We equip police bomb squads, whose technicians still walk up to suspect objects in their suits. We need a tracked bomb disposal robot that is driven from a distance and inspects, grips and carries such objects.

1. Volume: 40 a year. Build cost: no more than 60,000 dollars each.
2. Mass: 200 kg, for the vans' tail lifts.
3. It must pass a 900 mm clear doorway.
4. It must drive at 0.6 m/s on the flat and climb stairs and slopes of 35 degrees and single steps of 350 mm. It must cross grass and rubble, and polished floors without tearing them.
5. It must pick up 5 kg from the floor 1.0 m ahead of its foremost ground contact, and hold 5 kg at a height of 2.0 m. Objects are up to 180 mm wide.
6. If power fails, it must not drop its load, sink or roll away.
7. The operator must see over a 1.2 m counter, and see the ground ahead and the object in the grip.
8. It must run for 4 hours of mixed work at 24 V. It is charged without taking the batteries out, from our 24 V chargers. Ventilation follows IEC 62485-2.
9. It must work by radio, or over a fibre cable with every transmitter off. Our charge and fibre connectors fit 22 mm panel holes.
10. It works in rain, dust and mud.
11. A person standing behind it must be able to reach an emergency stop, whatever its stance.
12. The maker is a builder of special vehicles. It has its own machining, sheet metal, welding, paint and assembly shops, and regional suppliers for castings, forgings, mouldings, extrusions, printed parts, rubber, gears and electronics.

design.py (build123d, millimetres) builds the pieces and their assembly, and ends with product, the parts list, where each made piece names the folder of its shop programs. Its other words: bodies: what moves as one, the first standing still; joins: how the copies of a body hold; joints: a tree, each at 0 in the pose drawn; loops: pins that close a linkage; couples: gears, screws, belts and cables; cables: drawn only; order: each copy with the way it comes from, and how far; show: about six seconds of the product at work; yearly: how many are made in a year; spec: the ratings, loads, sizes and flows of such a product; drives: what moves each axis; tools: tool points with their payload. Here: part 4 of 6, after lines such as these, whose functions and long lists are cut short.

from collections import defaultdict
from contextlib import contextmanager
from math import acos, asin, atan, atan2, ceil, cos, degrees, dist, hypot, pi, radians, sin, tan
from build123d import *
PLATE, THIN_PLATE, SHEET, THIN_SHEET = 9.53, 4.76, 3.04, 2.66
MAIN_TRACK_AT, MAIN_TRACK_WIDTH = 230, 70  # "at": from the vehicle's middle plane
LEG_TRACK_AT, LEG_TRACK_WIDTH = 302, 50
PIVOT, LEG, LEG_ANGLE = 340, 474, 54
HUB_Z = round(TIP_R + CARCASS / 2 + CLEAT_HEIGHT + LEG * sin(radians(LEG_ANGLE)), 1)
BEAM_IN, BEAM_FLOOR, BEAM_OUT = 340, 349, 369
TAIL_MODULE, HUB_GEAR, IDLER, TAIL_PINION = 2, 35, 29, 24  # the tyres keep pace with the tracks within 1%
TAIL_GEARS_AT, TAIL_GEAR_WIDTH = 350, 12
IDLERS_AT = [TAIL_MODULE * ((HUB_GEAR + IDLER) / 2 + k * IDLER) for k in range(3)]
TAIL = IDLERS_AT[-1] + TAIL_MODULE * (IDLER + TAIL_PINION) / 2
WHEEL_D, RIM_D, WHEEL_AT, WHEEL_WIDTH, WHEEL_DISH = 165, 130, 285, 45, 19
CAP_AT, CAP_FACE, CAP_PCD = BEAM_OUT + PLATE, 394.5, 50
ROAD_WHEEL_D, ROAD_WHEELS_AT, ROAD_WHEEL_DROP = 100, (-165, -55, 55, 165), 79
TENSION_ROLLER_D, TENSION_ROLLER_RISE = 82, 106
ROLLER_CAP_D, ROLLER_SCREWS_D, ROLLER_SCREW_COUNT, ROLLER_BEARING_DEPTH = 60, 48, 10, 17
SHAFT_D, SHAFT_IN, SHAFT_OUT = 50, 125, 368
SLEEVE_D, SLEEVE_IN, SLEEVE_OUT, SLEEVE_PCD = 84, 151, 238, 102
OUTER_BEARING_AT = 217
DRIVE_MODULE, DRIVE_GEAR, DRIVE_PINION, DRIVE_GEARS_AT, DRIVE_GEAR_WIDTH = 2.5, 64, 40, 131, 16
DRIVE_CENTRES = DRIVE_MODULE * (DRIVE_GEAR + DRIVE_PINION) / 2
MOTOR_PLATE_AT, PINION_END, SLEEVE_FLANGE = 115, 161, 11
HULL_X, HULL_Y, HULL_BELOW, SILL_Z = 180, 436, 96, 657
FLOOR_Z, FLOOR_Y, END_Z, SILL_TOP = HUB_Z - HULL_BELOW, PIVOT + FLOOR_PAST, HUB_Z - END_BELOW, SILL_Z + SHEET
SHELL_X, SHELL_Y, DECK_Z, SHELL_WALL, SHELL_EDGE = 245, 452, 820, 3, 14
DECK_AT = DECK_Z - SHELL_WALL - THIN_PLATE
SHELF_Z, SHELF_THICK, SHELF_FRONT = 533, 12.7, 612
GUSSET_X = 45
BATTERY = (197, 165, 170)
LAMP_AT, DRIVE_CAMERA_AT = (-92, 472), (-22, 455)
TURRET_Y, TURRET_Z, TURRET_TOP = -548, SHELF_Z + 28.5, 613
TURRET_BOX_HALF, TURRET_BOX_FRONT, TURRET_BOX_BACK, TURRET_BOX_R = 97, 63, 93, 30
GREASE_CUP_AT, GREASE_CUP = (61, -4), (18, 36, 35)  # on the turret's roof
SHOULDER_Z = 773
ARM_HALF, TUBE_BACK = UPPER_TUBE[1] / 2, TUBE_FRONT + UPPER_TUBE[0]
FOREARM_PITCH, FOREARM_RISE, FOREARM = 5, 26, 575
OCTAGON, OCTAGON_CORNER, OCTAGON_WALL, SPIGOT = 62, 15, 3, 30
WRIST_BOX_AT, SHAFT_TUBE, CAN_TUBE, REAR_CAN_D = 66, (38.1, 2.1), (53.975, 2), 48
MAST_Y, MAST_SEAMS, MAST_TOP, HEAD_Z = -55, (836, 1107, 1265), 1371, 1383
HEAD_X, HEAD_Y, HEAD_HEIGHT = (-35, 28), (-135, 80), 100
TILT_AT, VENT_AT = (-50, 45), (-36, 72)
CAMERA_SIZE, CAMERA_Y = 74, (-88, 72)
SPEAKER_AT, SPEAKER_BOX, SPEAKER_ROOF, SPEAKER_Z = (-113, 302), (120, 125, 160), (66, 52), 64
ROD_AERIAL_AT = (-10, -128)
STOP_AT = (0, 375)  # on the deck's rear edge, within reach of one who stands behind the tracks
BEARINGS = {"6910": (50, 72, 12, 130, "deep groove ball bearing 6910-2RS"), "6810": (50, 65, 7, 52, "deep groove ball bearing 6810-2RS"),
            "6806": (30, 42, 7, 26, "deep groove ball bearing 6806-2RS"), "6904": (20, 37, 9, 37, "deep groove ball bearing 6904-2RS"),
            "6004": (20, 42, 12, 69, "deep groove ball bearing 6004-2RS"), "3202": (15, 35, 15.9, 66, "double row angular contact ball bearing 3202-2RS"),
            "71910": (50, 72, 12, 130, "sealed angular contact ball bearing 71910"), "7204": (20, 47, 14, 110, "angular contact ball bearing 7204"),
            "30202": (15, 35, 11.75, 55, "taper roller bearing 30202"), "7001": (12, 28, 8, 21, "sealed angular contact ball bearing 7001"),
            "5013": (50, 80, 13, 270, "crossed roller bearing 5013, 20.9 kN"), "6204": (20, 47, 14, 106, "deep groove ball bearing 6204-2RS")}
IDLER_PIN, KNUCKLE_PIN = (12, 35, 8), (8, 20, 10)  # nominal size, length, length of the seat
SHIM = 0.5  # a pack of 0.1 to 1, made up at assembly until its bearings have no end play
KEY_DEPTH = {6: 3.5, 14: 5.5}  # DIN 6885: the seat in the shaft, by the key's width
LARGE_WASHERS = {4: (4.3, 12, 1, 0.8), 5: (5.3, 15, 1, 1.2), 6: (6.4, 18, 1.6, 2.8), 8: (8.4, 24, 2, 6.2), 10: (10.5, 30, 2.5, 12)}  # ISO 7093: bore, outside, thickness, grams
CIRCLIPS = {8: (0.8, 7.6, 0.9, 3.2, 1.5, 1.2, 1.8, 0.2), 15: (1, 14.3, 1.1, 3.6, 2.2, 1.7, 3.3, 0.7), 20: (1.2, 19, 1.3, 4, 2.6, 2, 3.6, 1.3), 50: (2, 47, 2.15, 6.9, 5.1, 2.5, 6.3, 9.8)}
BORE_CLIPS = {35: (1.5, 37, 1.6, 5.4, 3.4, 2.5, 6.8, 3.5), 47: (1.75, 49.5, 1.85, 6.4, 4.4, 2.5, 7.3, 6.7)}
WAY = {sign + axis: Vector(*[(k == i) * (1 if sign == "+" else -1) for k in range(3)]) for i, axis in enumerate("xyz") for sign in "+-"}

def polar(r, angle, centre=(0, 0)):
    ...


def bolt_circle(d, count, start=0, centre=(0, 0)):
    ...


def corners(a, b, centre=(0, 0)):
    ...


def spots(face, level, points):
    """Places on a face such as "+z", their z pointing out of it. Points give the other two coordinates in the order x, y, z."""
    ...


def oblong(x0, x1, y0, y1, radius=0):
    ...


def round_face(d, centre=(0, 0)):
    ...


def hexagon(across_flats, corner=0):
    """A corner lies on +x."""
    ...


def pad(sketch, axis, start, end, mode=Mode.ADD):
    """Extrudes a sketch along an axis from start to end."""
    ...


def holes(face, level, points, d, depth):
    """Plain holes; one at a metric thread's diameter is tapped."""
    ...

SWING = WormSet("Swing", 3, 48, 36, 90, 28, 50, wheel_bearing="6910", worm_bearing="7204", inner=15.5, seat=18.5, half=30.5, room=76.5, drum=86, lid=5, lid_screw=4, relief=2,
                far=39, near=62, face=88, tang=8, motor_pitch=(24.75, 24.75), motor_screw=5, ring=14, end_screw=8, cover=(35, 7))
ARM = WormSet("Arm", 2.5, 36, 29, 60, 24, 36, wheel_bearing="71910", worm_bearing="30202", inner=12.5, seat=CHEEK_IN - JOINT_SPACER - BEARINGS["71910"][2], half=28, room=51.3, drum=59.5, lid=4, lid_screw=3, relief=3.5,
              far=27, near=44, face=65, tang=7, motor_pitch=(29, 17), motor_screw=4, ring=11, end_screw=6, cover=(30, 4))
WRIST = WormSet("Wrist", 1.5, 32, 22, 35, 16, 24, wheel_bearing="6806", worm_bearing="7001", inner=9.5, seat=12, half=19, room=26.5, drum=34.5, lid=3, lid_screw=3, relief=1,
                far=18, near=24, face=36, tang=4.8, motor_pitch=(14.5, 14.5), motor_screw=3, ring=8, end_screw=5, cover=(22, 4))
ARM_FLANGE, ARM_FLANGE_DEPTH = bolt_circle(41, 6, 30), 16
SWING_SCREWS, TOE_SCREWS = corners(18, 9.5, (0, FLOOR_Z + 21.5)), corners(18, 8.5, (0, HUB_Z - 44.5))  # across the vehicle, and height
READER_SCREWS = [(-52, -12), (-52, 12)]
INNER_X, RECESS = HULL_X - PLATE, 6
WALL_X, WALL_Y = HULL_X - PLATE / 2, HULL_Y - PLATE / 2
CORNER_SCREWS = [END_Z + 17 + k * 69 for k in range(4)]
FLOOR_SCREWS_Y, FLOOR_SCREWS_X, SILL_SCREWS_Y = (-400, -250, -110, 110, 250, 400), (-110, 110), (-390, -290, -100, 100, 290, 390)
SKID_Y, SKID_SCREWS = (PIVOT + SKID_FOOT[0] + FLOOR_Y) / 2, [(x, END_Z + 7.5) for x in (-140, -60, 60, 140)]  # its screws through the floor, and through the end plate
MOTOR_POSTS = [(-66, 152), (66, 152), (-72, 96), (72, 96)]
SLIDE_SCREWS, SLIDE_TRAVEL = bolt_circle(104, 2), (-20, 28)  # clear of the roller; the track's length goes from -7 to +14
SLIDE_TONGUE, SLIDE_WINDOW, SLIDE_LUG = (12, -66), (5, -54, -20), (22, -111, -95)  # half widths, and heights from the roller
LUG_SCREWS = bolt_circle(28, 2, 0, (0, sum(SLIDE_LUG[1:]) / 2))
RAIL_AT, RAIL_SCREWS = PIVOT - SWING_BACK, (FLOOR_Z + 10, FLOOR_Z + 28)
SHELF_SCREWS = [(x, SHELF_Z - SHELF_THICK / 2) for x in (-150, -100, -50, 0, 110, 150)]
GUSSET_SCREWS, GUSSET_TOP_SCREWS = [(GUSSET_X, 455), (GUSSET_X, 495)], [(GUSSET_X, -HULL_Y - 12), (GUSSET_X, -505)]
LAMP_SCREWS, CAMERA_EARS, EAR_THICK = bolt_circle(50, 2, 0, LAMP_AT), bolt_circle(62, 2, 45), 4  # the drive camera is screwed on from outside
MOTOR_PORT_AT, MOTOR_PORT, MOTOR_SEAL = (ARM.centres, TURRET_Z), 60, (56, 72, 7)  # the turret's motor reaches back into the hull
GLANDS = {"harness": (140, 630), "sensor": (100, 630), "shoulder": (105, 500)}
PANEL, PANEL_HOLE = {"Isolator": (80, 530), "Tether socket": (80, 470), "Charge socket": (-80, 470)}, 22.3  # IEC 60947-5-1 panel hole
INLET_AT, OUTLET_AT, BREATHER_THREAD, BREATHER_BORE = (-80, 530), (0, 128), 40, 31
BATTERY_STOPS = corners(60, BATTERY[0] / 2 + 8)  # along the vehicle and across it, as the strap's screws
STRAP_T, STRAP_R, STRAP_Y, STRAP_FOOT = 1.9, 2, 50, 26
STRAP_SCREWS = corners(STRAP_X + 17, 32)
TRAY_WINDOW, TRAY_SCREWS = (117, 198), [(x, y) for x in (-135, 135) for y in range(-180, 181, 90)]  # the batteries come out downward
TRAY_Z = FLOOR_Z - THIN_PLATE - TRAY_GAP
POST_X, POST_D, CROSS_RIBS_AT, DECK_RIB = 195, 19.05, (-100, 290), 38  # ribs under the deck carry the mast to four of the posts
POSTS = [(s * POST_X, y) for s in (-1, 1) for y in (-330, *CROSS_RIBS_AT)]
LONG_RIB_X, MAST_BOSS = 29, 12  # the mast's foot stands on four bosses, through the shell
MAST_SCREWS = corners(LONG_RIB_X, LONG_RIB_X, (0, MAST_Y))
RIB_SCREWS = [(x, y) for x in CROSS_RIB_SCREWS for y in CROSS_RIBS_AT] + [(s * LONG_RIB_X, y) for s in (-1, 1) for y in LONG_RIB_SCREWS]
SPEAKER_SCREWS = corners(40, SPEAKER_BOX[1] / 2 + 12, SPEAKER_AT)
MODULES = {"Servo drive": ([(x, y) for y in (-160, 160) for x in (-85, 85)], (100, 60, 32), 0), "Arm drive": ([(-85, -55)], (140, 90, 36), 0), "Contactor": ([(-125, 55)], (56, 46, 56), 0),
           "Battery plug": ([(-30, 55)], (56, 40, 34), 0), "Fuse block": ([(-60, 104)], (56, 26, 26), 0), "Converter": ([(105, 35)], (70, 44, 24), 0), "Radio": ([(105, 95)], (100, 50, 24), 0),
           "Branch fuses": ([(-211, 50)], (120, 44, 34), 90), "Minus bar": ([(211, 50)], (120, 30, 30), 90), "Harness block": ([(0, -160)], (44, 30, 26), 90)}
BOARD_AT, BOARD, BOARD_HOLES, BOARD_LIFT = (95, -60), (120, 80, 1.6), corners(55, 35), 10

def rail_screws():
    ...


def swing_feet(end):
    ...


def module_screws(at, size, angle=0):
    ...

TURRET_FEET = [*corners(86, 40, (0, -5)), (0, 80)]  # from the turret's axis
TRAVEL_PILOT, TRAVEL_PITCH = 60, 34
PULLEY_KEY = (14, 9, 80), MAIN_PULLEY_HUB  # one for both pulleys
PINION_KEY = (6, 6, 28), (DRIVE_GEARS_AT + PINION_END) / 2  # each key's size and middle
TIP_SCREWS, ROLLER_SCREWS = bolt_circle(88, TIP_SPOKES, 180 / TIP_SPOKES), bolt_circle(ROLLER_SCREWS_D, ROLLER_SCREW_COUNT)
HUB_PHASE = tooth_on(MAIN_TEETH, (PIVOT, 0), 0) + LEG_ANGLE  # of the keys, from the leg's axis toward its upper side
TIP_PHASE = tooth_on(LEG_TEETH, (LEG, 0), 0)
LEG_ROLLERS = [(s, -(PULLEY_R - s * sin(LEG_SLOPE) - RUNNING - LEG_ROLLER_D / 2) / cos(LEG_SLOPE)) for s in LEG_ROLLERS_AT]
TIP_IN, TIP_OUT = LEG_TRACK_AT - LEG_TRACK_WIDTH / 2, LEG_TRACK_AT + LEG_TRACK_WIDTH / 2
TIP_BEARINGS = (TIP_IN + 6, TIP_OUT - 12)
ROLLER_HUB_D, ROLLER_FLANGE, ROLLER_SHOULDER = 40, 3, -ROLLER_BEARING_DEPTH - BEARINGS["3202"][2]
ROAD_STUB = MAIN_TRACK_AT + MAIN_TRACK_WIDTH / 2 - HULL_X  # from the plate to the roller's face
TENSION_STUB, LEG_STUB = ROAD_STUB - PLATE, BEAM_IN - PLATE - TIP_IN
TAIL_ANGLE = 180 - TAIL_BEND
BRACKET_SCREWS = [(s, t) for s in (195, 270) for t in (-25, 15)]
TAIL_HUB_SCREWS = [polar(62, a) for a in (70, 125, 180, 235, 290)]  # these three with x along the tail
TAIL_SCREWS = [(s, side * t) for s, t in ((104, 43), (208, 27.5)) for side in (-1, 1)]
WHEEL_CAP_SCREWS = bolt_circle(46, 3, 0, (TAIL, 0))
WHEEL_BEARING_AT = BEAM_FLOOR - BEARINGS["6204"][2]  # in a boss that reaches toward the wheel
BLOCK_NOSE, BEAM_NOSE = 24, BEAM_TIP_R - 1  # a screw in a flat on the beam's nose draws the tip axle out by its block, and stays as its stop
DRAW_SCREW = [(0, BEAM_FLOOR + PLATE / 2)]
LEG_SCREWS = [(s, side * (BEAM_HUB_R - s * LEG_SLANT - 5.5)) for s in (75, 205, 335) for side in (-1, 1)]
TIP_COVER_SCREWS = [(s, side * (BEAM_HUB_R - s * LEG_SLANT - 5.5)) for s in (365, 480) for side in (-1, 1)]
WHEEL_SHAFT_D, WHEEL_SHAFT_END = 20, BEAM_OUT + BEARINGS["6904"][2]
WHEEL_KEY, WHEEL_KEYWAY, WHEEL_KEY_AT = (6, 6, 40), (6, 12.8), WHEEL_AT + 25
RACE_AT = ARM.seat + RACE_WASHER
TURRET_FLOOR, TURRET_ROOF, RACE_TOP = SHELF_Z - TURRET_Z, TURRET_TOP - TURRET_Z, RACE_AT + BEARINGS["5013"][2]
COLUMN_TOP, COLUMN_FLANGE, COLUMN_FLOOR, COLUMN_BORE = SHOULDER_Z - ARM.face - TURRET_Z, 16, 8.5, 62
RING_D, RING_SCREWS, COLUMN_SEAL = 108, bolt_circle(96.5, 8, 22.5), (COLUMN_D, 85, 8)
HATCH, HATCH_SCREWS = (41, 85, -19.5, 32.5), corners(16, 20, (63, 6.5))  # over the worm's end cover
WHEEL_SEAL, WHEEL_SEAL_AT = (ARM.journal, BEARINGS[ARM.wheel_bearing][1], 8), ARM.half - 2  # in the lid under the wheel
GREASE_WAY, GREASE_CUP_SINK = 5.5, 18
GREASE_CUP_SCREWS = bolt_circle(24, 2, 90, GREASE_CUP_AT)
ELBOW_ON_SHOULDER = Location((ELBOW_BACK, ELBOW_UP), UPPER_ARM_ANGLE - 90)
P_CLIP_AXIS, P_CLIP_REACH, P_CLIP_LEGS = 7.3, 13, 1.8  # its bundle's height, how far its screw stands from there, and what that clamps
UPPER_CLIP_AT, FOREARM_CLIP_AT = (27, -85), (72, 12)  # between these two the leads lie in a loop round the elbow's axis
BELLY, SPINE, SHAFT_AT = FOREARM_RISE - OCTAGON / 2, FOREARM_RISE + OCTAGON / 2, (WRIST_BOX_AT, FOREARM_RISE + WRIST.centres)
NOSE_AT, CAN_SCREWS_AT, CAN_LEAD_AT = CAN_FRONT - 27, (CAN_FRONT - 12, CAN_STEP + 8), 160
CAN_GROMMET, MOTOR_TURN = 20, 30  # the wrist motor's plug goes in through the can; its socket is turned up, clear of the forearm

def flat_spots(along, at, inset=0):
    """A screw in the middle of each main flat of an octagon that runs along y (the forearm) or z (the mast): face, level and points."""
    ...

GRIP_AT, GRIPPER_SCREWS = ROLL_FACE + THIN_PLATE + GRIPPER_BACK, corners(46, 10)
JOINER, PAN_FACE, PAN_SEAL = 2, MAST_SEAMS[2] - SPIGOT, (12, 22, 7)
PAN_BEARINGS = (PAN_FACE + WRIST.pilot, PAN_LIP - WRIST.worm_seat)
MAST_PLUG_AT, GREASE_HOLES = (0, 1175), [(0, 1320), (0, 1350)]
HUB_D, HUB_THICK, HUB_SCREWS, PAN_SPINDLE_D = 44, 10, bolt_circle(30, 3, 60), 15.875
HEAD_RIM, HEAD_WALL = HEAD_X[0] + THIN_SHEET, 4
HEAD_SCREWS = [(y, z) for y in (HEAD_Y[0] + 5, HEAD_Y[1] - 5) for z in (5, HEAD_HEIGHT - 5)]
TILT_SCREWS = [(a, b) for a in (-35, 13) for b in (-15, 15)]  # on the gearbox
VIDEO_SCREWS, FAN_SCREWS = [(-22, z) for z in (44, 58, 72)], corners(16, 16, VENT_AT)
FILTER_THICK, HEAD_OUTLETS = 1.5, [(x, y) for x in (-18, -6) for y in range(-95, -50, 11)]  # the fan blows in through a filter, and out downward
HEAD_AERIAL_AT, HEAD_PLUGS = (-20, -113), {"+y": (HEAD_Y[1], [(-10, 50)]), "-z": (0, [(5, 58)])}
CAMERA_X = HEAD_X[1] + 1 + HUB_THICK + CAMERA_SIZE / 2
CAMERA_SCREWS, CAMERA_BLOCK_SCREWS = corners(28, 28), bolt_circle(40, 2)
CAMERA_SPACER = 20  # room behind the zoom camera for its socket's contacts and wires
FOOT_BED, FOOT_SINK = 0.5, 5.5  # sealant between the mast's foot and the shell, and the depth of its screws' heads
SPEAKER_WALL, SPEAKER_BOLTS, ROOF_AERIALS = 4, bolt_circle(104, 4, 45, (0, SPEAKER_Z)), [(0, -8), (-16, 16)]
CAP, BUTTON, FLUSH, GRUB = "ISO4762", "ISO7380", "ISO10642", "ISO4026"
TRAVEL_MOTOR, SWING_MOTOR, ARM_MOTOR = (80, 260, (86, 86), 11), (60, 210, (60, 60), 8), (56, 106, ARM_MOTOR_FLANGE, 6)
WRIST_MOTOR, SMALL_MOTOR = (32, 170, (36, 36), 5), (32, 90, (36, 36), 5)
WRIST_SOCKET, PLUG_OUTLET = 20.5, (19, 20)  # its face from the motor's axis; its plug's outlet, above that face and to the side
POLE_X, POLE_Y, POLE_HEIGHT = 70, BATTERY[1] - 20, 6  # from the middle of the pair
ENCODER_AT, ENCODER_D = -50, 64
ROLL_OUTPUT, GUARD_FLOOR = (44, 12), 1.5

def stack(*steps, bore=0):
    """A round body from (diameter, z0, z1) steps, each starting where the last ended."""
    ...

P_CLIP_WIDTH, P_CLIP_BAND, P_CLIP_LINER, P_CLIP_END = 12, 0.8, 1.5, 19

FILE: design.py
def make_p_clip_band():
    """Its bundle runs along y, and its legs lie along +x."""
    r, bend, upper = P_CLIP_AXIS - P_CLIP_BAND / 2, 1.5 + P_CLIP_BAND / 2, P_CLIP_LEGS - P_CLIP_BAND / 2
    fall = degrees(asin((P_CLIP_AXIS - upper - bend) / (r + bend)))
    knee = (r + bend) * cos(radians(fall))
    with BuildPart() as part:
        with BuildLine(Plane.XZ) as path:
            Line((P_CLIP_END, P_CLIP_BAND / 2), (0, P_CLIP_BAND / 2))
            CenterArc((0, P_CLIP_AXIS), r, -90, -270 - fall)
            CenterArc((knee, upper + bend), bend, 180 - fall, 90 + fall)
            Line((knee, upper), (P_CLIP_END, upper))
        with BuildSketch(Plane(origin=(P_CLIP_END, 0, P_CLIP_BAND / 2), x_dir=(0, 1, 0), z_dir=(-1, 0, 0))):
            Rectangle(P_CLIP_WIDTH, P_CLIP_BAND)
        sweep(path=path.line)
        holes("+z", P_CLIP_LEGS, [(P_CLIP_REACH, 0)], 5.3, P_CLIP_LEGS)
        fillet(part.edges().filter_by(Axis.Z).group_by(Axis.X)[-1], 0.4 * P_CLIP_WIDTH)
    return part.part


def make_p_clip_liner():
    """A channel that grips the band's edges; the screw presses its lips flat."""
    half = P_CLIP_WIDTH / 2
    channel = Plane.YZ * (oblong(-half - 1.2, half + 1.2, -0.8, P_CLIP_BAND + P_CLIP_LINER) - oblong(-half - 0.05, half + 0.05, -0.05, P_CLIP_BAND + 0.05) - oblong(2 - half, half - 2, -1.1, 0.1))
    with BuildPart() as part:
        extrude(channel, amount=5.34, dir=WAY["+x"])
        revolve(channel, Axis((0, 0, P_CLIP_AXIS), (0, 1, 0)), 285)
        split(bisect_by=Plane.XY)
    return part.part


def make_gland():
    with BuildPart() as part:
        stack((20, -7, 0), (20.5, 0, 22), (17, 22, 24), bore=13)
        pad(hexagon(24) - round_face(13), "z", 0, 5.8)
        pad(hexagon(24) - round_face(13), "z", 9, 19)
    return part.part


# ---------------------------------------------------------------- where each copy lies, what it moves with, and when it goes in
PLACES, BODIES, JOINS, ORDER, FASTENERS = defaultdict(list), defaultdict(list, hull=[]), [], [], {}
JOINTS, COUPLES, LOOPS, DRIVES, BENCH = [], [], [], [], [ORDER]
WORLD, OVER = Location(), Rot(180, 0, 0)


def frame(origin, x, z):
    return Location(Plane(origin, x_dir=WAY.get(x, x), z_dir=WAY.get(z, z)))


def point(place, *at):
    return [round(v, 3) for v in (place * Pos(*at or (0, 0, 0))).position]


def toward(place, face):
    return [round(v, 6) for v in (place * Pos(WAY[face])).position - place.position]


def raised(z, angle=0, at=(0, 0)):
    return Location((*at, z), angle)


def copy(name, place, body):
    PLACES[name].append(place)
    BODIES[body].append(f"{name}-{len(PLACES[name])}")
    return BODIES[body][-1]


def copies(name, piece):
    return [place * piece for place in PLACES[name]]


def step(labels, place, face, travel, **more):
    BENCH[-1].append({"put": labels} | ({"from": toward(place, face), "travel": travel} if face else {}) | more)


def put(name, place, body, face=None, travel=60, **more):
    """face: the side of the piece's own frame that it comes from."""
    label = copy(name, place, body)
    step([label], place, face, travel, **more)
    return label


def unit(names, places, bodies, face, travel):
    """The fixed and the moving part of a bought unit."""
    labels = [copy(*one) for one in zip(names, places, bodies)]
    step(labels, places[0], face, travel)
    return labels


@contextmanager
def group(name, place, face, travel):
    BENCH.append([])
    yield
    ORDER.append({"group": name, "steps": BENCH.pop()})
    step(["@" + name], place, face, travel)


def join(a, b, how="press"):
    JOINS.append([a, b, how])


def screws(standard, d, length, place, face, level, points, body, singly=False):
    """All screws go in with medium thread lock."""
    name = {CAP: "Cap screw", BUTTON: "Button screw", FLUSH: "Countersunk screw", GRUB: "Set screw"}[standard] + f" M{d}x{length}"
    FASTENERS[name] = (standard, d, length)
    labels = [copy(name, place * spot, body) for spot in spots(face, level, points)]
    for batch in [[label] for label in labels] if singly else [labels]:
        step(batch, place, face, length + 4)


def several(name, place, face, level, points, body, travel=20):
    labels = [copy(name, place * spot, body) for spot in spots(face, level, points)]
    step(labels, place, face, travel)
    return labels


def bearing(size, place, z, shaft, housing, face, travel):
    """shaft, housing: the bodies of its rings."""
    return unit([f"Bearing {size} inner ring", f"Bearing {size} outer ring"], [place * raised(z)] * 2, [shaft, housing], face, travel)


def circlip(shaft, place, z, outward, body):
    return put(f"Circlip {shaft} mm", place * raised(z - CIRCLIPS[shaft][0] * (outward < 0)), body, "+z" if outward > 0 else "-z", 12)


def key(size, middle, shaft_d, place, body):
    return put("Key {}x{}x{}".format(*size), place * Pos(shaft_d / 2 - KEY_DEPTH[size[0]], 0, middle), body, "+x", 12)


def fixed_in(piece, how, name, place, face, level, points, body, travel=20):
    for label in several(name, place, face, level, points, body, travel):
        join(label, piece, how)


def hinge(name, on, place, span=None, moves=None):
    JOINTS.append({"name": name, "type": "hinge", "on": on, "moves": moves or name, "at": point(place), "axis": toward(place, "+z")} | ({"range": list(span)} if span else {}))


def couple(follows, drive, between, **how):
    COUPLES.append({"follows": follows, "drive": drive, "between": between} | how)


def driven(joint, motor, rated, peak, speed, brake=True):
    DRIVES.append({"joint": joint, "by": motor, "rated": rated, "peak": peak, "speed": speed, "brake": brake})


def meshed(teeth, angle, direction, other):
    """The angle of a gear that lies in a direction from one that stands at an angle."""
    return direction + 180 + 180 / other - (angle - direction) * teeth / other


def worm_axis(kind, place):
    return place * frame((kind.centres, 0, 0), "-x", "+y")


def far_bearing(kind, place, joint, on):
    """It faces the near one."""
    bearing(kind.worm_bearing, worm_axis(kind, place) * OVER, -kind.far - kind.worm_seat, joint + " worm", on, "+z", 220)


def gearmotor(kind, name, place, angle, on, moves):
    """place: on the flange, z toward the work."""
    sizes = {"Swing": SWING_MOTOR, "Arm": ARM_MOTOR, "Wrist": WRIST_MOTOR}.get(name, SMALL_MOTOR)
    motor = unit([f"{name} gear motor", f"{name} gear motor shaft"], [place, place * raised(0, angle)], [on, moves], "-z", 100)
    screws(CAP, kind.motor_screw, {5: 20, 4: 16, 3: 12}[kind.motor_screw], place, "-z", -sizes[3], corners(*kind.motor_pitch), on)
    return motor


def worm(kind, place, joint, on, case, wheel, angle):
    """Screws the worm in past its wheel, which stands at an angle, closes the tunnel with the near bearing, its shim and its circlip, and clamps and covers the far bearing."""
    axis, body = worm_axis(kind, place), joint + " worm"
    label = put(f"{kind.name} worm", axis * raised(0, -kind.teeth * angle), body, "-z", kind.face + kind.far + 15, lead=kind.lead, at=point(axis))
    near = bearing(kind.worm_bearing, axis, -kind.near - kind.worm_seat, body, on, "-z", 100)
    put(f"Shim {kind.tunnel}", axis * raised(-kind.near - kind.worm_seat - SHIM), on, "-z", 20)
    if kind.clip:
        put(f"Bore circlip {kind.tunnel} mm", axis * raised(-kind.clip - BORE_CLIPS[kind.tunnel][0]), on, "-z", 20)
    join(near[0], label)
    several(f"Large washer M{kind.end_screw}", axis, "+z", kind.far + kind.ring, [(0, 0)], body, 50)
    screws(BUTTON, kind.end_screw, 16, axis, "+z", kind.far + kind.ring + LARGE_WASHERS[kind.end_screw][2], [(0, 0)], body)
    fixed_in(case, "press", f"End cover {kind.cover[0]}", axis, "+z", kind.cover_at, [(0, 0)], on, 50)
    hinge(body, on, axis)
    couple(body, joint, [label, wheel], ratio=-kind.teeth)
    return label


def case_lid(kind, place, on):
    lid = put(f"{kind.name} case lid", place, on, "+z", 50)
    screws(FLUSH, kind.lid_screw, {4: 16, 3: 10}[kind.lid_screw], place, "+z", kind.half, kind.lid_screws, on)
    return lid


def worm_wheel(kind, place, on, moves, case, angle, lid_angle=0):
    """A wheel in its two bearings, under its lid."""
    lower = bearing(kind.wheel_bearing, place, -kind.hub, moves, on, "-z", 40)
    wheel = put(f"{kind.name} worm wheel", place * raised(0, angle), moves, "+z", 90)
    lid = case_lid(kind, place * raised(0, lid_angle), on)
    put(f"Shim {BEARINGS[kind.wheel_bearing][1]}", place * raised(kind.seat - SHIM), on, "+z", 30)
    upper = bearing(kind.wheel_bearing, place, kind.seat, moves, on, "+z", 40)
    for a, b in ((lower[0], wheel), (upper[0], wheel), (lower[1], case), (upper[1], lid)):
        join(a, b)
    return wheel


def worm_box(kind, place, joint, on, moves, case, angle):
    far_bearing(kind, place, joint, on)
    wheel = worm_wheel(kind, place, on, moves, case, angle)
    worm(kind, place, joint, on, case, wheel, angle)
    return wheel


def worm_motor(kind, name, place, joint, on, angle):
    return gearmotor(kind, name, worm_axis(kind, place) * raised(-kind.face), -kind.teeth * angle, on, joint + " worm")


ENDS, SIDES = {"front": -1, "rear": 1}, {"right": -1, "left": 1}
SWING_FRAMES = {end: frame((0, e * PIVOT, HUB_Z), (0, -e, 0), (e, 0, 0)) for end, e in ENDS.items()}
SIDE_FRAMES = {side: frame((0, 0, HUB_Z), (0, s, 0), (s, 0, 0)) for side, s in SIDES.items()}
HUB_FRAMES = {(end, side): frame((0, e * PIVOT, HUB_Z), (0, *polar(1, -LEG_ANGLE if e > 0 else 180 + LEG_ANGLE)), (s, 0, 0)) for end, e in ENDS.items() for side, s in SIDES.items()}
FRONT, REAR, ON_FLOOR, ON_SILL = frame((0, -HULL_Y, 0), "+x", "-y"), frame((0, HULL_Y, 0), "-x", "+y"), raised(FLOOR_Z), raised(SILL_Z)
TURRET_BOX = Pos(0, TURRET_Y, TURRET_Z)
TURRET, TURRET_WORM = TURRET_BOX * raised(0, 90), TURRET_BOX * OVER
SHOULDER = frame((0, TURRET_Y - ARM.centres, SHOULDER_Z), "+y", "+x")
ELBOW = SHOULDER * ELBOW_ON_SHOULDER
FORE = frame(ELBOW.position, "-x", (0, *polar(1, 90 - FOREARM_PITCH)))
SIDEWAYS = frame((0, 0, 0), "+y", "+x")  # for a plate that stands square to x
UPPER_CLIP, FOREARM_CLIP = ELBOW * Pos(*UPPER_CLIP_AT, ARM_HALF), FORE * frame((-ARM_HALF, *FOREARM_CLIP_AT), "+z", "-x")
CAN = FORE * frame((SHAFT_AT[0], 0, SHAFT_AT[1]), "+x", "+y")
MOTOR_PLUG = CAN * raised(0, MOTOR_TURN) * frame((-WRIST_SOCKET, 0, CAN_LEAD_AT), "+z", "-x")
KNUCKLE = FORE * Pos(0, FOREARM, FOREARM_RISE)
WRIST_BOX = KNUCKLE * frame((WRIST_BOX_AT, 0, 0), "+z", "-x")
ROLL = KNUCKLE * frame((0, 0, 0), "+x", "+y")
GRIPPER = KNUCKLE * raised(0, 180, (0, GRIP_AT))
MAST = Pos(0, MAST_Y, 0)
HEAD = MAST * raised(HEAD_Z)
CAMERA = HEAD * Pos(CAMERA_X, *TILT_AT)
SPEAKER = Pos(*SPEAKER_AT, DECK_Z)
POLES = TRAY_Z + BATTERY[2] + POLE_HEIGHT
MAIN_FUSE = raised(POLES, -90, (-POLE_X, POLE_Y))
HUBS, ROLLERS = {}, {}


def hub_name(end, side):
    """The motors drive the hubs at opposite corners."""
    return f"{side} track" if ENDS[end] == SIDES[side] else f"{side} idle hub"


def fit_swing_drive(end):
    place, legs, angle = SWING_FRAMES[end], f"{end} legs", 180 - LEG_ANGLE + TAIL_ANGLE
    with group(f"{end} swing drive", WORLD, "+z", 60):
        wheel = worm_box(SWING, place, legs, "hull", legs, put("Swing case", place, "hull"), angle)
        for s in (-1, 1):
            circlip(50, place, s * SWING.hub, s, legs)
        motor = worm_motor(SWING, "Swing", place, legs, "hull", angle)
        axle = put("Swing axle", place * raised(0, angle), legs, "+z", 460)
        join(put("Encoder ring", place * raised(ENCODER_AT), legs, "-z", 360), axle, "glue")
        put("Encoder reader", place, "hull", "-z", 30)
        screws(CAP, 3, 25, place, "-z", ENCODER_AT, READER_SCREWS, "hull")
        rail = frame((0, ENDS[end] * RAIL_AT, 0), (-ENDS[end], 0, 0), (0, ENDS[end], 0))
        put("Cross rail", rail, "hull", "-z", 10)
        screws(CAP, 6, 20, rail, "-z", -PLATE, SWING_SCREWS, "hull")
    screws(BUTTON, 8, 16, ON_FLOOR, "-z", -THIN_PLATE, swing_feet(ENDS[end]), "hull")
    hinge(legs, "hull", place, (LEG_ANGLE - 90, LEG_ANGLE + 90))
    driven(legs, motor, 700, 1000, 10)


def fit_stub(name, length, place, body):
    """place: on its roller's outer face."""
    put(name, place, body, "+z", 15)
    if length == ROAD_STUB:
        several("Large washer M10", place, "-z", -length - PLATE, [(0, 0)], body)
        screws(CAP, 10, 25, place, "-z", -length - PLATE - 2.5, [(0, 0)], body)
    else:
        screws(FLUSH, 8, 25, place, "-z", -length - PLATE, [(0, 0)], body)


def fit_roller(name, place, body, on):
    with group(body, place, "+z", 75):
        roller = put(name, place, body)
        hub = put("Roller hub", place, body, "+z", 40)
        rings = bearing("3202", place, ROLLER_SHOULDER, on, body, "+z", 40)
    join(hub, roller)
    join(rings[1], hub)
    circlip(15, place, -ROLLER_BEARING_DEPTH, 1, on)
    put("Roller cap", place, body, "+z", 25)
    screws(BUTTON, 3, 16, place, "+z", 3, ROLLER_SCREWS, body)
    hinge(body, on, place)
    return body, roller


def fit_hub(end, side):
    hand, body = ENDS[end] * SIDES[side], hub_name(end, side)
    fixed, keyed = SIDE_FRAMES[side] * Pos(hand * PIVOT, 0), HUB_FRAMES[end, side] * raised(0, hand * HUB_PHASE)
    with group(f"{end} {side} hub", fixed, "+z", 70):
        housing = put("Hub sleeve", fixed, "hull")
        outer = bearing("6910", fixed, OUTER_BEARING_AT, body, "hull", "+z", 30)
        HUBS[end, side] = put("Hollow shaft", keyed, body, "+z", 130)
        inner = bearing("6910", fixed, SLEEVE_IN, body, "hull", "-z", 45)
        join(put("Hub seal", fixed * raised(SLEEVE_OUT - 8), "hull", "+z", 150), housing)
    for rings in (inner, outer):
        join(rings[1], housing)
    screws(CAP, 6, 20, fixed, "+z", HULL_X + SLEEVE_FLANGE, bolt_circle(SLEEVE_PCD, 6), "hull")
    hinge(body, "hull", fixed)
    wheel = put("Drive gear" if hand > 0 else "Hub spacer", keyed, body, "-z", 35)
    circlip(50, keyed, DRIVE_GEARS_AT, -1, body)
    if hand > 0:
        pinion, axis = f"{side} pinion", fixed * raised(0, 0, (0, DRIVE_CENTRES))
        turning = axis * raised(0, meshed(DRIVE_GEAR, HUB_PHASE - LEG_ANGLE, 90, DRIVE_PINION))
        step([copy("Motor post", fixed * Pos(at), "hull") for at in MOTOR_POSTS], fixed, "-z", 60)
        screws(FLUSH, 8, 25, fixed, "+z", HULL_X, MOTOR_POSTS, "hull")
        with group(f"{side} travel motor", fixed, "-z", 70):
            put("Motor plate", fixed, "hull")
            motor = unit(["Travel gear motor", "Travel gear motor shaft"], [axis * raised(MOTOR_PLATE_AT), turning * raised(MOTOR_PLATE_AT)], ["hull", pinion], "-z", 50)
            screws(CAP, 6, 20, axis, "-z", MOTOR_PLATE_AT - TRAVEL_MOTOR[3], corners(TRAVEL_PITCH, TRAVEL_PITCH), "hull")
            key(*PINION_KEY, 20, turning, pinion)
            small = put("Drive pinion", turning, pinion, "+z", 45)
            circlip(20, turning, PINION_END, 1, pinion)
        screws(CAP, 8, 25, fixed, "-z", MOTOR_PLATE_AT, MOTOR_POSTS, "hull")
        hinge(pinion, "hull", axis)
        couple(pinion, body, [small, wheel], ratio=-DRIVE_GEAR / DRIVE_PINION)
        driven(body, motor, 94, 190, 320)


def fit_side(side):
    place = SIDE_FRAMES[side]
    wheels = [place * Pos(x, -ROAD_WHEEL_DROP, HULL_X + ROAD_STUB) for x in ROAD_WHEELS_AT]
    with group(f"{side} side", place, "+z", 560):
        put("Side plate", place, "hull")
        for end in ENDS:
            fit_hub(end, side)
        for at in wheels:
            fit_stub("Road wheel stub", ROAD_STUB, at, "hull")
        lug = place * raised(HULL_X, 0, (0, TENSION_ROLLER_RISE))
        put("Tension lug", lug, "hull", "+z", 10)
        screws(FLUSH, 5, 20, lug, "+z", PLATE, LUG_SCREWS, "hull")
    screws(BUTTON, 5, 16, ON_FLOOR, "-z", -THIN_PLATE, [(SIDES[side] * WALL_X, y) for y in FLOOR_SCREWS_Y], "hull")
    screws(FLUSH, 5, 20, place, "+z", HULL_X, rail_screws(), "hull")
    ROLLERS[side] = [fit_roller("Road wheel", at, f"{side} road wheel {k + 1}", "hull") for k, at in enumerate(wheels)]


def fit_turret():
    with group("turret", TURRET_BOX, "-y", 130):
        box = put("Turret box", TURRET_BOX, "hull")
        far_bearing(ARM, TURRET_WORM, "turret", "hull")
        bearing("5013", TURRET, RACE_AT, "turret", "hull", "+z", 55)
        ring = put("Turret ring", TURRET, "hull", "+z", 40)
        screws(CAP, 4, 25, TURRET, "+z", TURRET_ROOF - 4.5, RING_SCREWS, "hull")
        join(put("Column seal", TURRET * raised(TURRET_ROOF - 8.5), "hull", "+z", 15), ring)
        with group("turret wheel", TURRET, "-z", 60):
            wheel = put("Arm worm wheel", TURRET_WORM * raised(0, 90), "turret")
            put("Race washer", TURRET * raised(ARM.seat), "turret", "+z", 20)
        put("Column", TURRET, "turret", "+z", 60)
        screws(FLUSH, 5, 25, TURRET, "+z", RACE_TOP + COLUMN_FLOOR, ARM_FLANGE, "turret")
        lid = case_lid(ARM, TURRET_WORM, "hull")
        join(put("Wheel seal", TURRET_BOX * raised(-WHEEL_SEAL_AT), "hull", "-z", 20), lid)
        worm(ARM, TURRET_WORM, "turret", "hull", box, wheel, 90)
        motor = worm_motor(ARM, "Arm", TURRET_WORM, "turret", "hull", 90)
        put("Turret hatch", TURRET_BOX * frame((0, THIN_SHEET - TURRET_BOX_FRONT, 0), "+x", "-y"), "hull", "+z", 10)
        screws(BUTTON, 3, 8, TURRET_BOX, "-y", -TURRET_BOX_FRONT, HATCH_SCREWS, "hull")
        cup = TURRET_BOX * raised(TURRET_ROOF)
        put("Grease cup", cup, "hull", "+z", 10)
        screws(CAP, 4, 25, cup, "+z", GREASE_CUP[2] - GREASE_CUP_SINK, GREASE_CUP_SCREWS, "hull")
        screws(GRUB, 10, 10, cup, "+z", GREASE_CUP[2], [GREASE_CUP_AT], "hull")
    screws(CAP, 8, 30, TURRET_BOX, "-z", TURRET_FLOOR - SHELF_THICK, TURRET_FEET, "hull")
    hinge("turret", "hull", TURRET_WORM, (-100, 100))
    driven("turret", motor, 250, 350, 15)


def fit_breather(place, face, level, at, wall):
    several("Breather", place, face, level, [at], "hull")
    several("Breather nut", place * spots(face, level, [at])[0], "-z", -wall, [(0, 0)], "hull", 12)


def fit_ends():
    with group("front", FRONT, "+z", 110):
        fixed_in(put("Front plate", FRONT, "hull"), "press", "Motor seal", FRONT, "-z", MOTOR_SEAL[2] - PLATE, [MOTOR_PORT_AT], "hull")
        fixed_in(put("Shelf", WORLD, "hull", "-y", 20), "snap", "Shelf grommet", WORLD, "-z", SHELF_Z - SHELF_THICK, [(0, TURRET_Y)], "hull", 10)
        screws(CAP, 6, 25, FRONT, "-z", -PLATE, SHELF_SCREWS, "hull")
        put("Gusset", Pos(GUSSET_X, 0, 0) * SIDEWAYS, "hull", "-y", 30)
        screws(CAP, 5, 20, FRONT, "-z", -PLATE, GUSSET_SCREWS, "hull")
        screws(FLUSH, 5, 25, WORLD, "+z", SHELF_Z, GUSSET_TOP_SCREWS, "hull")
        fit_turret()
        put("Lamp", FRONT * Pos(LAMP_AT), "hull", "+z", 190)
        screws(CAP, 4, 16, FRONT, "-z", -PLATE, LAMP_SCREWS, "hull")
        several("Gland", FRONT, "+z", 0, GLANDS.values(), "hull", 12)
    with group("rear", REAR, "+z", 60):
        put("Rear plate", REAR, "hull")
        for name, at in PANEL.items():
            if name == "Isolator":
                put(name, REAR * raised(RECESS - PLATE, 0, at), "hull", "-z", 50)
                several("Panel nut", REAR, "+z", 0, [at], "hull", 50)
            else:
                put(name, REAR * Pos(at), "hull", "+z", 50)
                several("Panel nut", REAR, "-z", RECESS - PLATE, [at], "hull", 50)
        fit_breather(REAR, "+z", 0, INLET_AT, PLATE - RECESS)
    for place in (FRONT, REAR):
        screws(FLUSH, 6, 20, place, "+z", 0, TOE_SCREWS, "hull")
        screws(FLUSH, 4, 20, place, "+z", 0, SKID_SCREWS, "hull")
    for place in SIDE_FRAMES.values():
        screws(FLUSH, 4, 20, place, "+z", HULL_X, [(s * WALL_Y, z - HUB_Z) for s in (-1, 1) for z in CORNER_SCREWS], "hull")
    camera = FRONT * Pos(DRIVE_CAMERA_AT)
    put("Drive camera", camera, "hull", "+z", 190)
    screws(CAP, 4, 12, camera, "+z", EAR_THICK, CAMERA_EARS, "hull")


def fit_main_track(side):
    place = SIDE_FRAMES[side]
    hubs = {hub_name(end, side): HUB_FRAMES[end, side] * raised(0, e * SIDES[side] * HUB_PHASE) for end, e in ENDS.items()}
    for body, keyed in hubs.items():
        key(*PULLEY_KEY, SHAFT_D, keyed, body)
    with group(f"{side} main track", place, "+z", 210):  # the pulleys are laid in the track, and slide on with it
        pulleys = {body: put("Main pulley", keyed, body, "+z", 100) for body, keyed in hubs.items()}
        track = put("Main track", place * raised(MAIN_TRACK_AT), "hull", in_place="wound")
    slide = place * raised(HULL_X, 0, (0, TENSION_ROLLER_RISE))
    with group(f"{side} slide", slide, "+y", 80):
        put("Tension slide", slide, "hull")
        fit_stub("Tension stub", TENSION_STUB, slide * raised(ROAD_STUB), "hull")
    several("Large washer M8", slide, "+z", PLATE, SLIDE_SCREWS, "hull")
    screws(CAP, 8, 20, slide, "+z", PLATE + 2, SLIDE_SCREWS, "hull")
    screws(CAP, 5, 60, slide, "-y", SLIDE_LUG[1], [(0, PLATE / 2)], "hull")
    tension, roller = fit_roller("Tension roller", slide * raised(ROAD_STUB), f"{side} tension roller", "hull")
    couple(tension, f"{side} track", [roller, pulleys[f"{side} track"]], belt=track, crossed=True)
    for body, roller in ROLLERS[side]:
        couple(body, f"{side} track", [roller, pulleys[f"{side} track"]], belt=track)
    couple(f"{side} idle hub", f"{side} track", [pulleys[f"{side} idle hub"], pulleys[f"{side} track"]], belt=track)

def fit_leg(end, side):
    hand, hub, legs, leg = ENDS[end] * SIDES[side], hub_name(end, side), f"{end} legs", f"{end} {side}"
    place = HUB_FRAMES[end, side]
    keyed, tail, tip, flip = place * raised(0, hand * HUB_PHASE), place * raised(0, hand * TAIL_ANGLE), place * Pos(LEG, 0), OVER if hand < 0 else WORLD
    wheel, tip_body, gears = f"{leg} wheel", f"{leg} tip", [(hub, HUB_GEAR, hand * (HUB_PHASE - TAIL_ANGLE), 0)]
    for k, (at, teeth) in enumerate([*((s, IDLER) for s in IDLERS_AT), (TAIL, TAIL_PINION)]):
        gears.append((wheel if at == TAIL else f"{leg} idler {k + 1}", teeth, meshed(*gears[-1][1:3], 0, teeth), at))
    spindle, letter = tail * raised(0, gears[-1][2], (TAIL, 0)), "A" if hand > 0 else "B"
    rollers = [place * Pos(s, hand * t, TIP_IN) * OVER for s, t in LEG_ROLLERS]
    pulley = put("Leg pulley", keyed, hub, "+z", 130)
    with group(f"{leg} leg", place, "+z", 130):
        beam = put(f"Leg beam {letter}", place, legs)
        pivot = bearing("6810", place, BEAM_IN, hub, legs, "-z", 15)
        fixed_in(beam, "press", "Idler pin", tail, "+z", BEAM_FLOOR - IDLER_PIN[2], [(s, 0) for s in IDLERS_AT], legs, 35)
        inner = bearing("6204", spindle, WHEEL_BEARING_AT, wheel, legs, "+z", 35)
        labels = {wheel: put("Wheel shaft", spindle, wheel, "+z", 95)}
        key(WHEEL_KEY, WHEEL_KEY_AT, WHEEL_SHAFT_D, spindle, wheel)
        with group(wheel, spindle, "-z", 65):
            rim_ = put("Wheel hub", spindle, wheel)
            join(put("Tyre", spindle, wheel, "-z", 50), rim_, "glue")
        put("Wheel end plate", spindle * raised(WHEEL_AT - THIN_PLATE), wheel, "-z", 10)
        screws(BUTTON, 6, 16, spindle, "-z", WHEEL_AT - THIN_PLATE, [(0, 0)], wheel)
        with group(f"{leg} bracket", place, "-z", 20):
            put(f"Roller bracket {letter}", place * raised(BEAM_IN - PLATE / 2), legs)
            for at in rollers:
                fit_stub("Leg roller stub", LEG_STUB, at, legs)
        screws(CAP, 6, 14, place, "+z", BEAM_IN + 5, [(s, hand * t) for s, t in BRACKET_SCREWS], legs)
        ROLLERS[leg] = [fit_roller("Leg roller", at, f"{leg} roller {k + 1}", legs) for k, at in enumerate(rollers)]
        with group(tip_body, place, "-z", 20):
            tip_pulley = put("Tip pulley", tip * raised(0, hand * TIP_PHASE), tip_body)
            rings = [bearing("6004", tip, z, legs, tip_body, face, 30) for z, face in zip(TIP_BEARINGS, ("-z", "+z"))]
            put("Tip axle", tip, legs, "+z", 60)
            circlip(20, tip, TIP_BEARINGS[0], -1, legs)
            put("Tip disc", tip * raised(0, hand * TIP_PHASE), tip_body, "-z", 10)
            screws(BUTTON, 3, 12, tip * raised(0, hand * TIP_PHASE), "-z", TIP_IN - THIN_SHEET, TIP_SCREWS, tip_body)
        put("Tension block", tip, legs, "+z", 25)
        screws(CAP, 10, 25, tip, "+z", BEAM_FLOOR + PLATE, [(0, 0)], legs)
        screws(FLUSH, 6, 30, tip, "+x", BEAM_NOSE, DRAW_SCREW, legs)
    track = put("Leg track", place * raised(LEG_TRACK_AT) * flip, legs, in_place="wound")  # put on with the tip slid in
    labels[hub] = put("Hub gear", keyed, hub, "+z", 55)
    circlip(50, keyed, TAIL_GEARS_AT + TAIL_GEAR_WIDTH, 1, hub)
    for body, _, angle, at in gears[1:-1]:
        with group(body, tail, "+z", 35):
            labels[body] = put("Idler", tail * raised(0, angle, (at, 0)), body)
            join(put("Idler bush", tail * raised(TAIL_GEARS_AT, 0, (at, 0)), body, "-z", 20), labels[body])
    for (drive, driver, _, _), (body, teeth, _, at) in zip(gears, gears[1:]):
        hinge(body, legs, tail * Pos(at, 0))
        couple(body, drive, [labels[body], labels[drive]], ratio=-driver / teeth)
    put("Axle shim", place * raised(SHAFT_OUT - 7 - SHIM), legs, "+z", 40)
    swing = bearing("6806", place, SHAFT_OUT - 7, legs, hub, "+z", 40)
    cover = put("Tail cover", tail, legs, "+z", 30)
    outer = bearing("6904", spindle, BEAM_OUT, wheel, legs, "+z", 15)
    for a, b in ((pivot[1], beam), (inner[1], beam), (outer[0], labels[wheel]), (outer[1], cover), (swing[1], HUBS[end, side]), *((r[1], tip_pulley) for r in rings)):
        join(a, b)
    screws(FLUSH, 6, 25, tail, "+z", CAP_AT, TAIL_HUB_SCREWS, legs)
    screws(FLUSH, 4, 20, tail, "+z", CAP_AT, TAIL_SCREWS, legs)
    put("Wheel cap", tail * Pos(TAIL, 0), legs, "+z", 10)
    screws(BUTTON, 3, 12, tail, "+z", CAP_AT + 5, WHEEL_CAP_SCREWS, legs)
    put("Hub cap", tail, legs, "+z", 35)
    screws(CAP, 6, 25, tail, "+z", CAP_FACE, bolt_circle(CAP_PCD, 8), legs)
    put("Axle end plate", tail * raised(CAP_FACE), legs, "+z", 10)
    screws(CAP, 10, 25, tail, "+z", CAP_FACE + THIN_PLATE, [(0, 0)], legs)
    put("Leg cover", place, legs, "+z", 10)
    screws(BUTTON, 4, 12, place, "+z", BEAM_OUT + SHEET, LEG_SCREWS, legs)
    put("Tip cover", place, legs, "+z", 10)
    screws(BUTTON, 4, 12, place, "+z", BEAM_OUT + THIN_PLATE, TIP_COVER_SCREWS, legs)
    hinge(tip_body, legs, tip)
    for body, roller in [(tip_body, tip_pulley), *ROLLERS[leg]]:
        couple(body, hub, [roller, pulley], belt=track)


def fit_batteries():
    tray, lengthwise = raised(TRAY_Z), raised(TRAY_Z, 90)
    with group("batteries", tray, "-z", 200):
        plate = put("Battery tray", tray, "hull")
        join(put("Tray gasket", tray, "hull", "+z", 10), plate, "glue")
        for s in (-1, 1):
            put("Battery stop", lengthwise * Pos(0, s * BATTERY_STOPS[1][1]), "hull", "+z", 20)
        screws(CAP, 4, 14, lengthwise, "+z", PLATE, BATTERY_STOPS, "hull")
        for angle in (0, 180):
            put("Battery", tray * raised(0, angle) * Pos(0, BATTERY[1] / 2), "hull", "+z", 20)
        put("Battery strap", lengthwise, "hull", "+z", 180)
        put("Main fuse", MAIN_FUSE, "hull", "+z", 10)
        screws(CAP, 6, 12, MAIN_FUSE, "+z", 3, [(0, 0)], "hull")
        screws(CAP, 4, 6, lengthwise, "+z", STRAP_T, STRAP_SCREWS, "hull")
    screws(BUTTON, 6, 25, tray, "-z", -THIN_PLATE, TRAY_SCREWS, "hull")


def fit_electrics():
    with group("sill", WORLD, "+z", 140):
        sill = put("Sill", ON_SILL, "hull")
        join(put("Sill seal", raised(SILL_TOP), "hull", "+z", 10), sill, "glue")
        step([copy("Deck post", Pos(at), "hull") for at in POSTS], WORLD, "+z", 10)
        screws(BUTTON, 6, 16, ON_SILL, "-z", 0, POSTS, "hull")
        for name, (places, size, angle) in MODULES.items():
            ears = [p for at in places for p in module_screws(at, size, angle)]
            fixed_in(sill, "press", "Clinch nut M4", ON_SILL, "-z", 0, ears, "hull")
            step([copy(name, raised(SILL_TOP, angle, at), "hull") for at in places], WORLD, "+z", 160)
            screws(CAP, 4, 10, WORLD, "+z", SILL_TOP + 3, ears, "hull")
        board = ON_SILL * Pos(BOARD_AT)
        several("Standoff", board, "+z", SHEET, BOARD_HOLES, "hull")
        screws(BUTTON, 3, 6, board, "-z", 0, BOARD_HOLES, "hull")
        put("Control board", board * raised(SHEET + BOARD_LIFT), "hull", "+z", 150)
        screws(BUTTON, 3, 6, board, "+z", SHEET + BOARD_LIFT + BOARD[2], BOARD_HOLES, "hull")
    screws(CAP, 5, 12, WORLD, "+z", SILL_TOP, [(s * WALL_X, y) for s in (-1, 1) for y in SILL_SCREWS_Y], "hull")


def tube_screws(place, along, at, body):
    for spot in flat_spots(along, at):
        screws(BUTTON, 4, 10, place, *spot, body)


def fit_head_hub(place, body):
    """place: on the face that the hub lies on, z into the housing."""
    put("Head hub", place, body, "-z", 10)
    screws(CAP, 4, 12, place, "-z", 4.4 - HUB_THICK, HUB_SCREWS, body)


def fit_mast(below):
    for name, at in (("Lower mast", MAST_SEAMS[0] + SPIGOT / 2), ("Mast joiner", MAST_SEAMS[1] - JOINER - SPIGOT / 2), ("Upper mast", MAST_SEAMS[1] + JOINER + SPIGOT / 2)):
        above = put(name, MAST, "hull", "+z", 40)
        join(above, below, "glue")
        below = above
        tube_screws(MAST, "z", at, "hull")
    several("Plug", MAST, "+y", OCTAGON / 2, [MAST_PLUG_AT], "hull")
    with group("pan drive", MAST, "+z", 130):
        housing = put("Pan housing", MAST, "hull")
        upper = bearing("7001", MAST, PAN_BEARINGS[1], "pan", "hull", "-z", 140)
        spindle = put("Pan spindle", MAST, "pan", "-z", 155)
        lower = bearing("7001", MAST, PAN_BEARINGS[0], "pan", "hull", "-z", 20)
        put(f"Shim {WRIST.tunnel}", MAST * raised(PAN_BEARINGS[0] - SHIM), "hull", "-z", 20)
        pan_motor = gearmotor(WRIST, "Pan", MAST * raised(PAN_FACE), 0, "hull", "pan")
        join(put("Pan seal", MAST * raised(MAST_TOP) * OVER, "hull", "-z", 25), housing)
        screws(GRUB, 10, 10, MAST, "-y", -OCTAGON / 2, GREASE_HOLES, "hull")
    for rings in (upper, lower):
        join(rings[0], spindle)
    tube_screws(MAST, "z", MAST_SEAMS[2] - SPIGOT / 2, "hull")
    gearbox, hub = HEAD * frame((HEAD_X[1] - HEAD_WALL, *TILT_AT), "-y", "+x"), CAMERA * frame((-CAMERA_SIZE / 2, 0, 0), "+y", "+x")
    with group("head", MAST, "+z", 20):
        put("Head box", HEAD, "pan")
        fit_head_hub(HEAD, "pan")
        tilt_motor = unit(["Tilt gear motor", "Tilt gear motor shaft"], [gearbox, gearbox * raised(0, 180)], ["pan", "tilt"], "-z", 80)
        screws(FLUSH, 4, 8, gearbox, "+z", HEAD_WALL, TILT_SCREWS, "pan")
        put("Video unit", HEAD, "pan", "-x", 55)
        put("Head plate", HEAD * frame((0, HEAD_Y[0], 0), "+x", "-y"), "pan", "+z", 10)
        screws(BUTTON, 3, 12, HEAD, "-y", HEAD_Y[0] - THIN_SHEET, VIDEO_SCREWS, "pan")
        several("Whip aerial", HEAD, "+z", HEAD_HEIGHT, [HEAD_AERIAL_AT], "pan")
        for face, (level, points) in HEAD_PLUGS.items():
            several("Plug", HEAD, face, level, points, "pan")
        cover = HEAD * SIDEWAYS * raised(HEAD_X[0])
        with group("head cover", cover, "-z", 20):
            put("Head cover", cover, "pan")
            put("Fan filter", cover * raised(THIN_SHEET, 0, VENT_AT), "pan", "+z", 10)
            put("Fan", cover * raised(THIN_SHEET + FILTER_THICK, 0, VENT_AT), "pan", "+z", 10)
            screws(FLUSH, 3, 10, cover, "-z", 0, FAN_SCREWS, "pan")
        screws(FLUSH, 3, 10, cover, "-z", 0, HEAD_SCREWS, "pan")
        with group("camera", CAMERA, "+x", 20):
            put("Camera housing", CAMERA, "tilt")
            fit_head_hub(hub, "tilt")
            bezel, back = CAMERA * frame((0, CAMERA_Y[0] + THIN_PLATE, 0), "+x", "-y"), CAMERA * frame((0, CAMERA_Y[1] - THIN_PLATE, 0), "+x", "+y")
            with group("camera block", back, "+z", 160):
                put("Camera back", back, "tilt")
                several("Camera spacer", back, "-z", 0, CAMERA_BLOCK_SCREWS, "tilt", 10)
                put("Zoom camera", back * OVER * raised(CAMERA_SPACER), "tilt", "+z", 10)
                screws(BUTTON, 4, 35, back, "+z", THIN_PLATE, CAMERA_BLOCK_SCREWS, "tilt")
                several("Plug", back, "+z", THIN_PLATE, [(0, 0)], "tilt")
            with group("window", bezel, "+z", 10):
                ring = put("Camera bezel", bezel, "tilt")
                join(put("Camera window", bezel * OVER, "tilt", "+z", 10), ring, "glue")
            for place in (bezel, back):
                screws(FLUSH, 4, 12, place, "+z", THIN_PLATE, CAMERA_SCREWS, "tilt")
        screws(GRUB, 4, 10, hub, "+x", 13, [(0, -HUB_THICK / 2)], "tilt")
    screws(GRUB, 4, 10, HEAD, "+x", 13, [(0, -HUB_THICK / 2)], "pan")
    hinge("pan", "hull", HEAD, (-170, 170))
    hinge("tilt", "pan", hub, (-60, 60))
    driven("pan", pan_motor, 3, 6, 30, brake=False)
    driven("tilt", tilt_motor, 3.5, 7, 48, brake=False)


def fit_speaker():
    roof = SPEAKER_BOX[2] + SPEAKER_ROOF[1]
    with group("speaker", SPEAKER, "+z", 10):
        housing = put("Speaker housing", SPEAKER, "hull")
        fixed_in(housing, "press", "Insert M3", SPEAKER, "-y", -SPEAKER_BOX[1] / 2, SPEAKER_BOLTS, "hull", 8)  # knurled, and melted in
        put("Long whip aerial", SPEAKER * raised(roof, 0, ROOF_AERIALS[0]), "hull", "+z", 20)
        put("Rubber aerial", SPEAKER * raised(roof, 115, ROOF_AERIALS[1]), "hull", "+z", 20)
        several("Large washer M6", SPEAKER, "-z", roof - SPEAKER_WALL, ROOF_AERIALS, "hull", 12)
        several("Nut M6", SPEAKER, "-z", roof - SPEAKER_WALL - 1.6, ROOF_AERIALS, "hull", 12)
        fit_breather(SPEAKER, "+y", SPEAKER_BOX[1] / 2, OUTLET_AT, SPEAKER_WALL)
        put("Speaker", SPEAKER * frame((0, -SPEAKER_BOX[1] / 2, SPEAKER_Z), "+x", "-y"), "hull", "+z", 60)
        screws(BUTTON, 3, 10, SPEAKER, "-y", -6 - SPEAKER_BOX[1] / 2, SPEAKER_BOLTS, "hull")
    several("Large washer M4", WORLD, "+z", DECK_Z + 5, SPEAKER_SCREWS, "hull", 6)
    screws(CAP, 4, 14, WORLD, "+z", DECK_Z + 6, SPEAKER_SCREWS, "hull")


def fit_lid():
    """Six screws free the shell with all that stands on it. Mast foot, rod aerial, speaker housing and stop guard are bedded on it in sealant."""
    with group("lid", WORLD, "+z", 180):
        deck = put("Deck", raised(DECK_AT), "hull")
        step([copy("Cross rib", frame((0, y, DECK_AT), "+x", "-y"), "hull") for y in CROSS_RIBS_AT], WORLD, "-z", 10)
        step([copy("Long rib", Pos(s * LONG_RIB_X, 0, DECK_AT) * SIDEWAYS, "hull") for s in (-1, 1)], WORLD, "-z", 45)
        screws(FLUSH, 4, 16, WORLD, "+z", DECK_AT + THIN_PLATE, RIB_SCREWS, "hull")
        join(put("Shell", WORLD, "hull", "+z", 180), deck, "glue")
        foot = put("Mast foot", MAST, "hull", "+z", 10)
        screws(CAP, 5, 35, WORLD, "+z", MAST_SEAMS[0] - FOOT_SINK, MAST_SCREWS, "hull")
        fit_mast(foot)
        fit_speaker()
        several("Rod aerial", WORLD, "+z", DECK_Z, [ROD_AERIAL_AT], "hull")
        several("Aerial nut", WORLD, "-z", DECK_AT, [ROD_AERIAL_AT], "hull")
        several("Stop guard", WORLD, "+z", DECK_Z, [STOP_AT], "hull")
        several("Stop button", WORLD, "+z", DECK_Z + GUARD_FLOOR, [STOP_AT], "hull", 85)
        several("Panel nut", WORLD, "-z", DECK_Z - SHELL_WALL, [STOP_AT], "hull", 50)
    several("Bonded seal", WORLD, "+z", DECK_AT + THIN_PLATE, POSTS, "hull")
    screws(BUTTON, 6, 16, WORLD, "+z", DECK_AT + THIN_PLATE + 1, POSTS, "hull")


def fit_cheeks(name, place, body, block, block_place, block_screws, caps):
    """The axle through a worm wheel, two cheeks on it, and the block between them."""
    axle = put("Joint axle", place, body, "+z", 80)
    for s, face, letter in ((1, "+z", "A"), (-1, "-z", "B")):
        outward = place if s > 0 else place * OVER
        put("Joint spacer", outward * raised(ARM.hub), body, "+z", 25)
        put(f"{name} {letter}", place, body, face, 20)
        if s in caps:
            put("Joint cap", outward * raised(ARM_HALF), body, "+z", 10)
        else:  # the washers reach over the axle's end and hold it in, clear of the sensor's magnet
            several("Large washer M5", outward, "+z", ARM_HALF, ARM_FLANGE, body)
        screws(BUTTON, 5, 25, outward, "+z", ARM_HALF + (THIN_SHEET if s in caps else LARGE_WASHERS[5][2]), ARM_FLANGE, body)
    between = put(block, block_place, body, "+y", 120)
    for s, face in ((1, "+z"), (-1, "-z")):
        screws(FLUSH, 6, 20, place, face, s * ARM_HALF, block_screws, body)
    return axle, between


def grommet(place, face, level, points, body, wall):
    fixed_in(wall, "snap", "Grommet", place, face, level, points, body, 10)


def fit_clip(place, body):
    unit(["P-clip band", "P-clip liner"], [place] * 2, [body] * 2, "+z", 20)
    several("Washer M5", place, "+z", P_CLIP_LEGS, [(P_CLIP_REACH, 0)], body)
    screws(CAP, 5, 12, place, "+z", P_CLIP_LEGS + 1, [(P_CLIP_REACH, 0)], body)
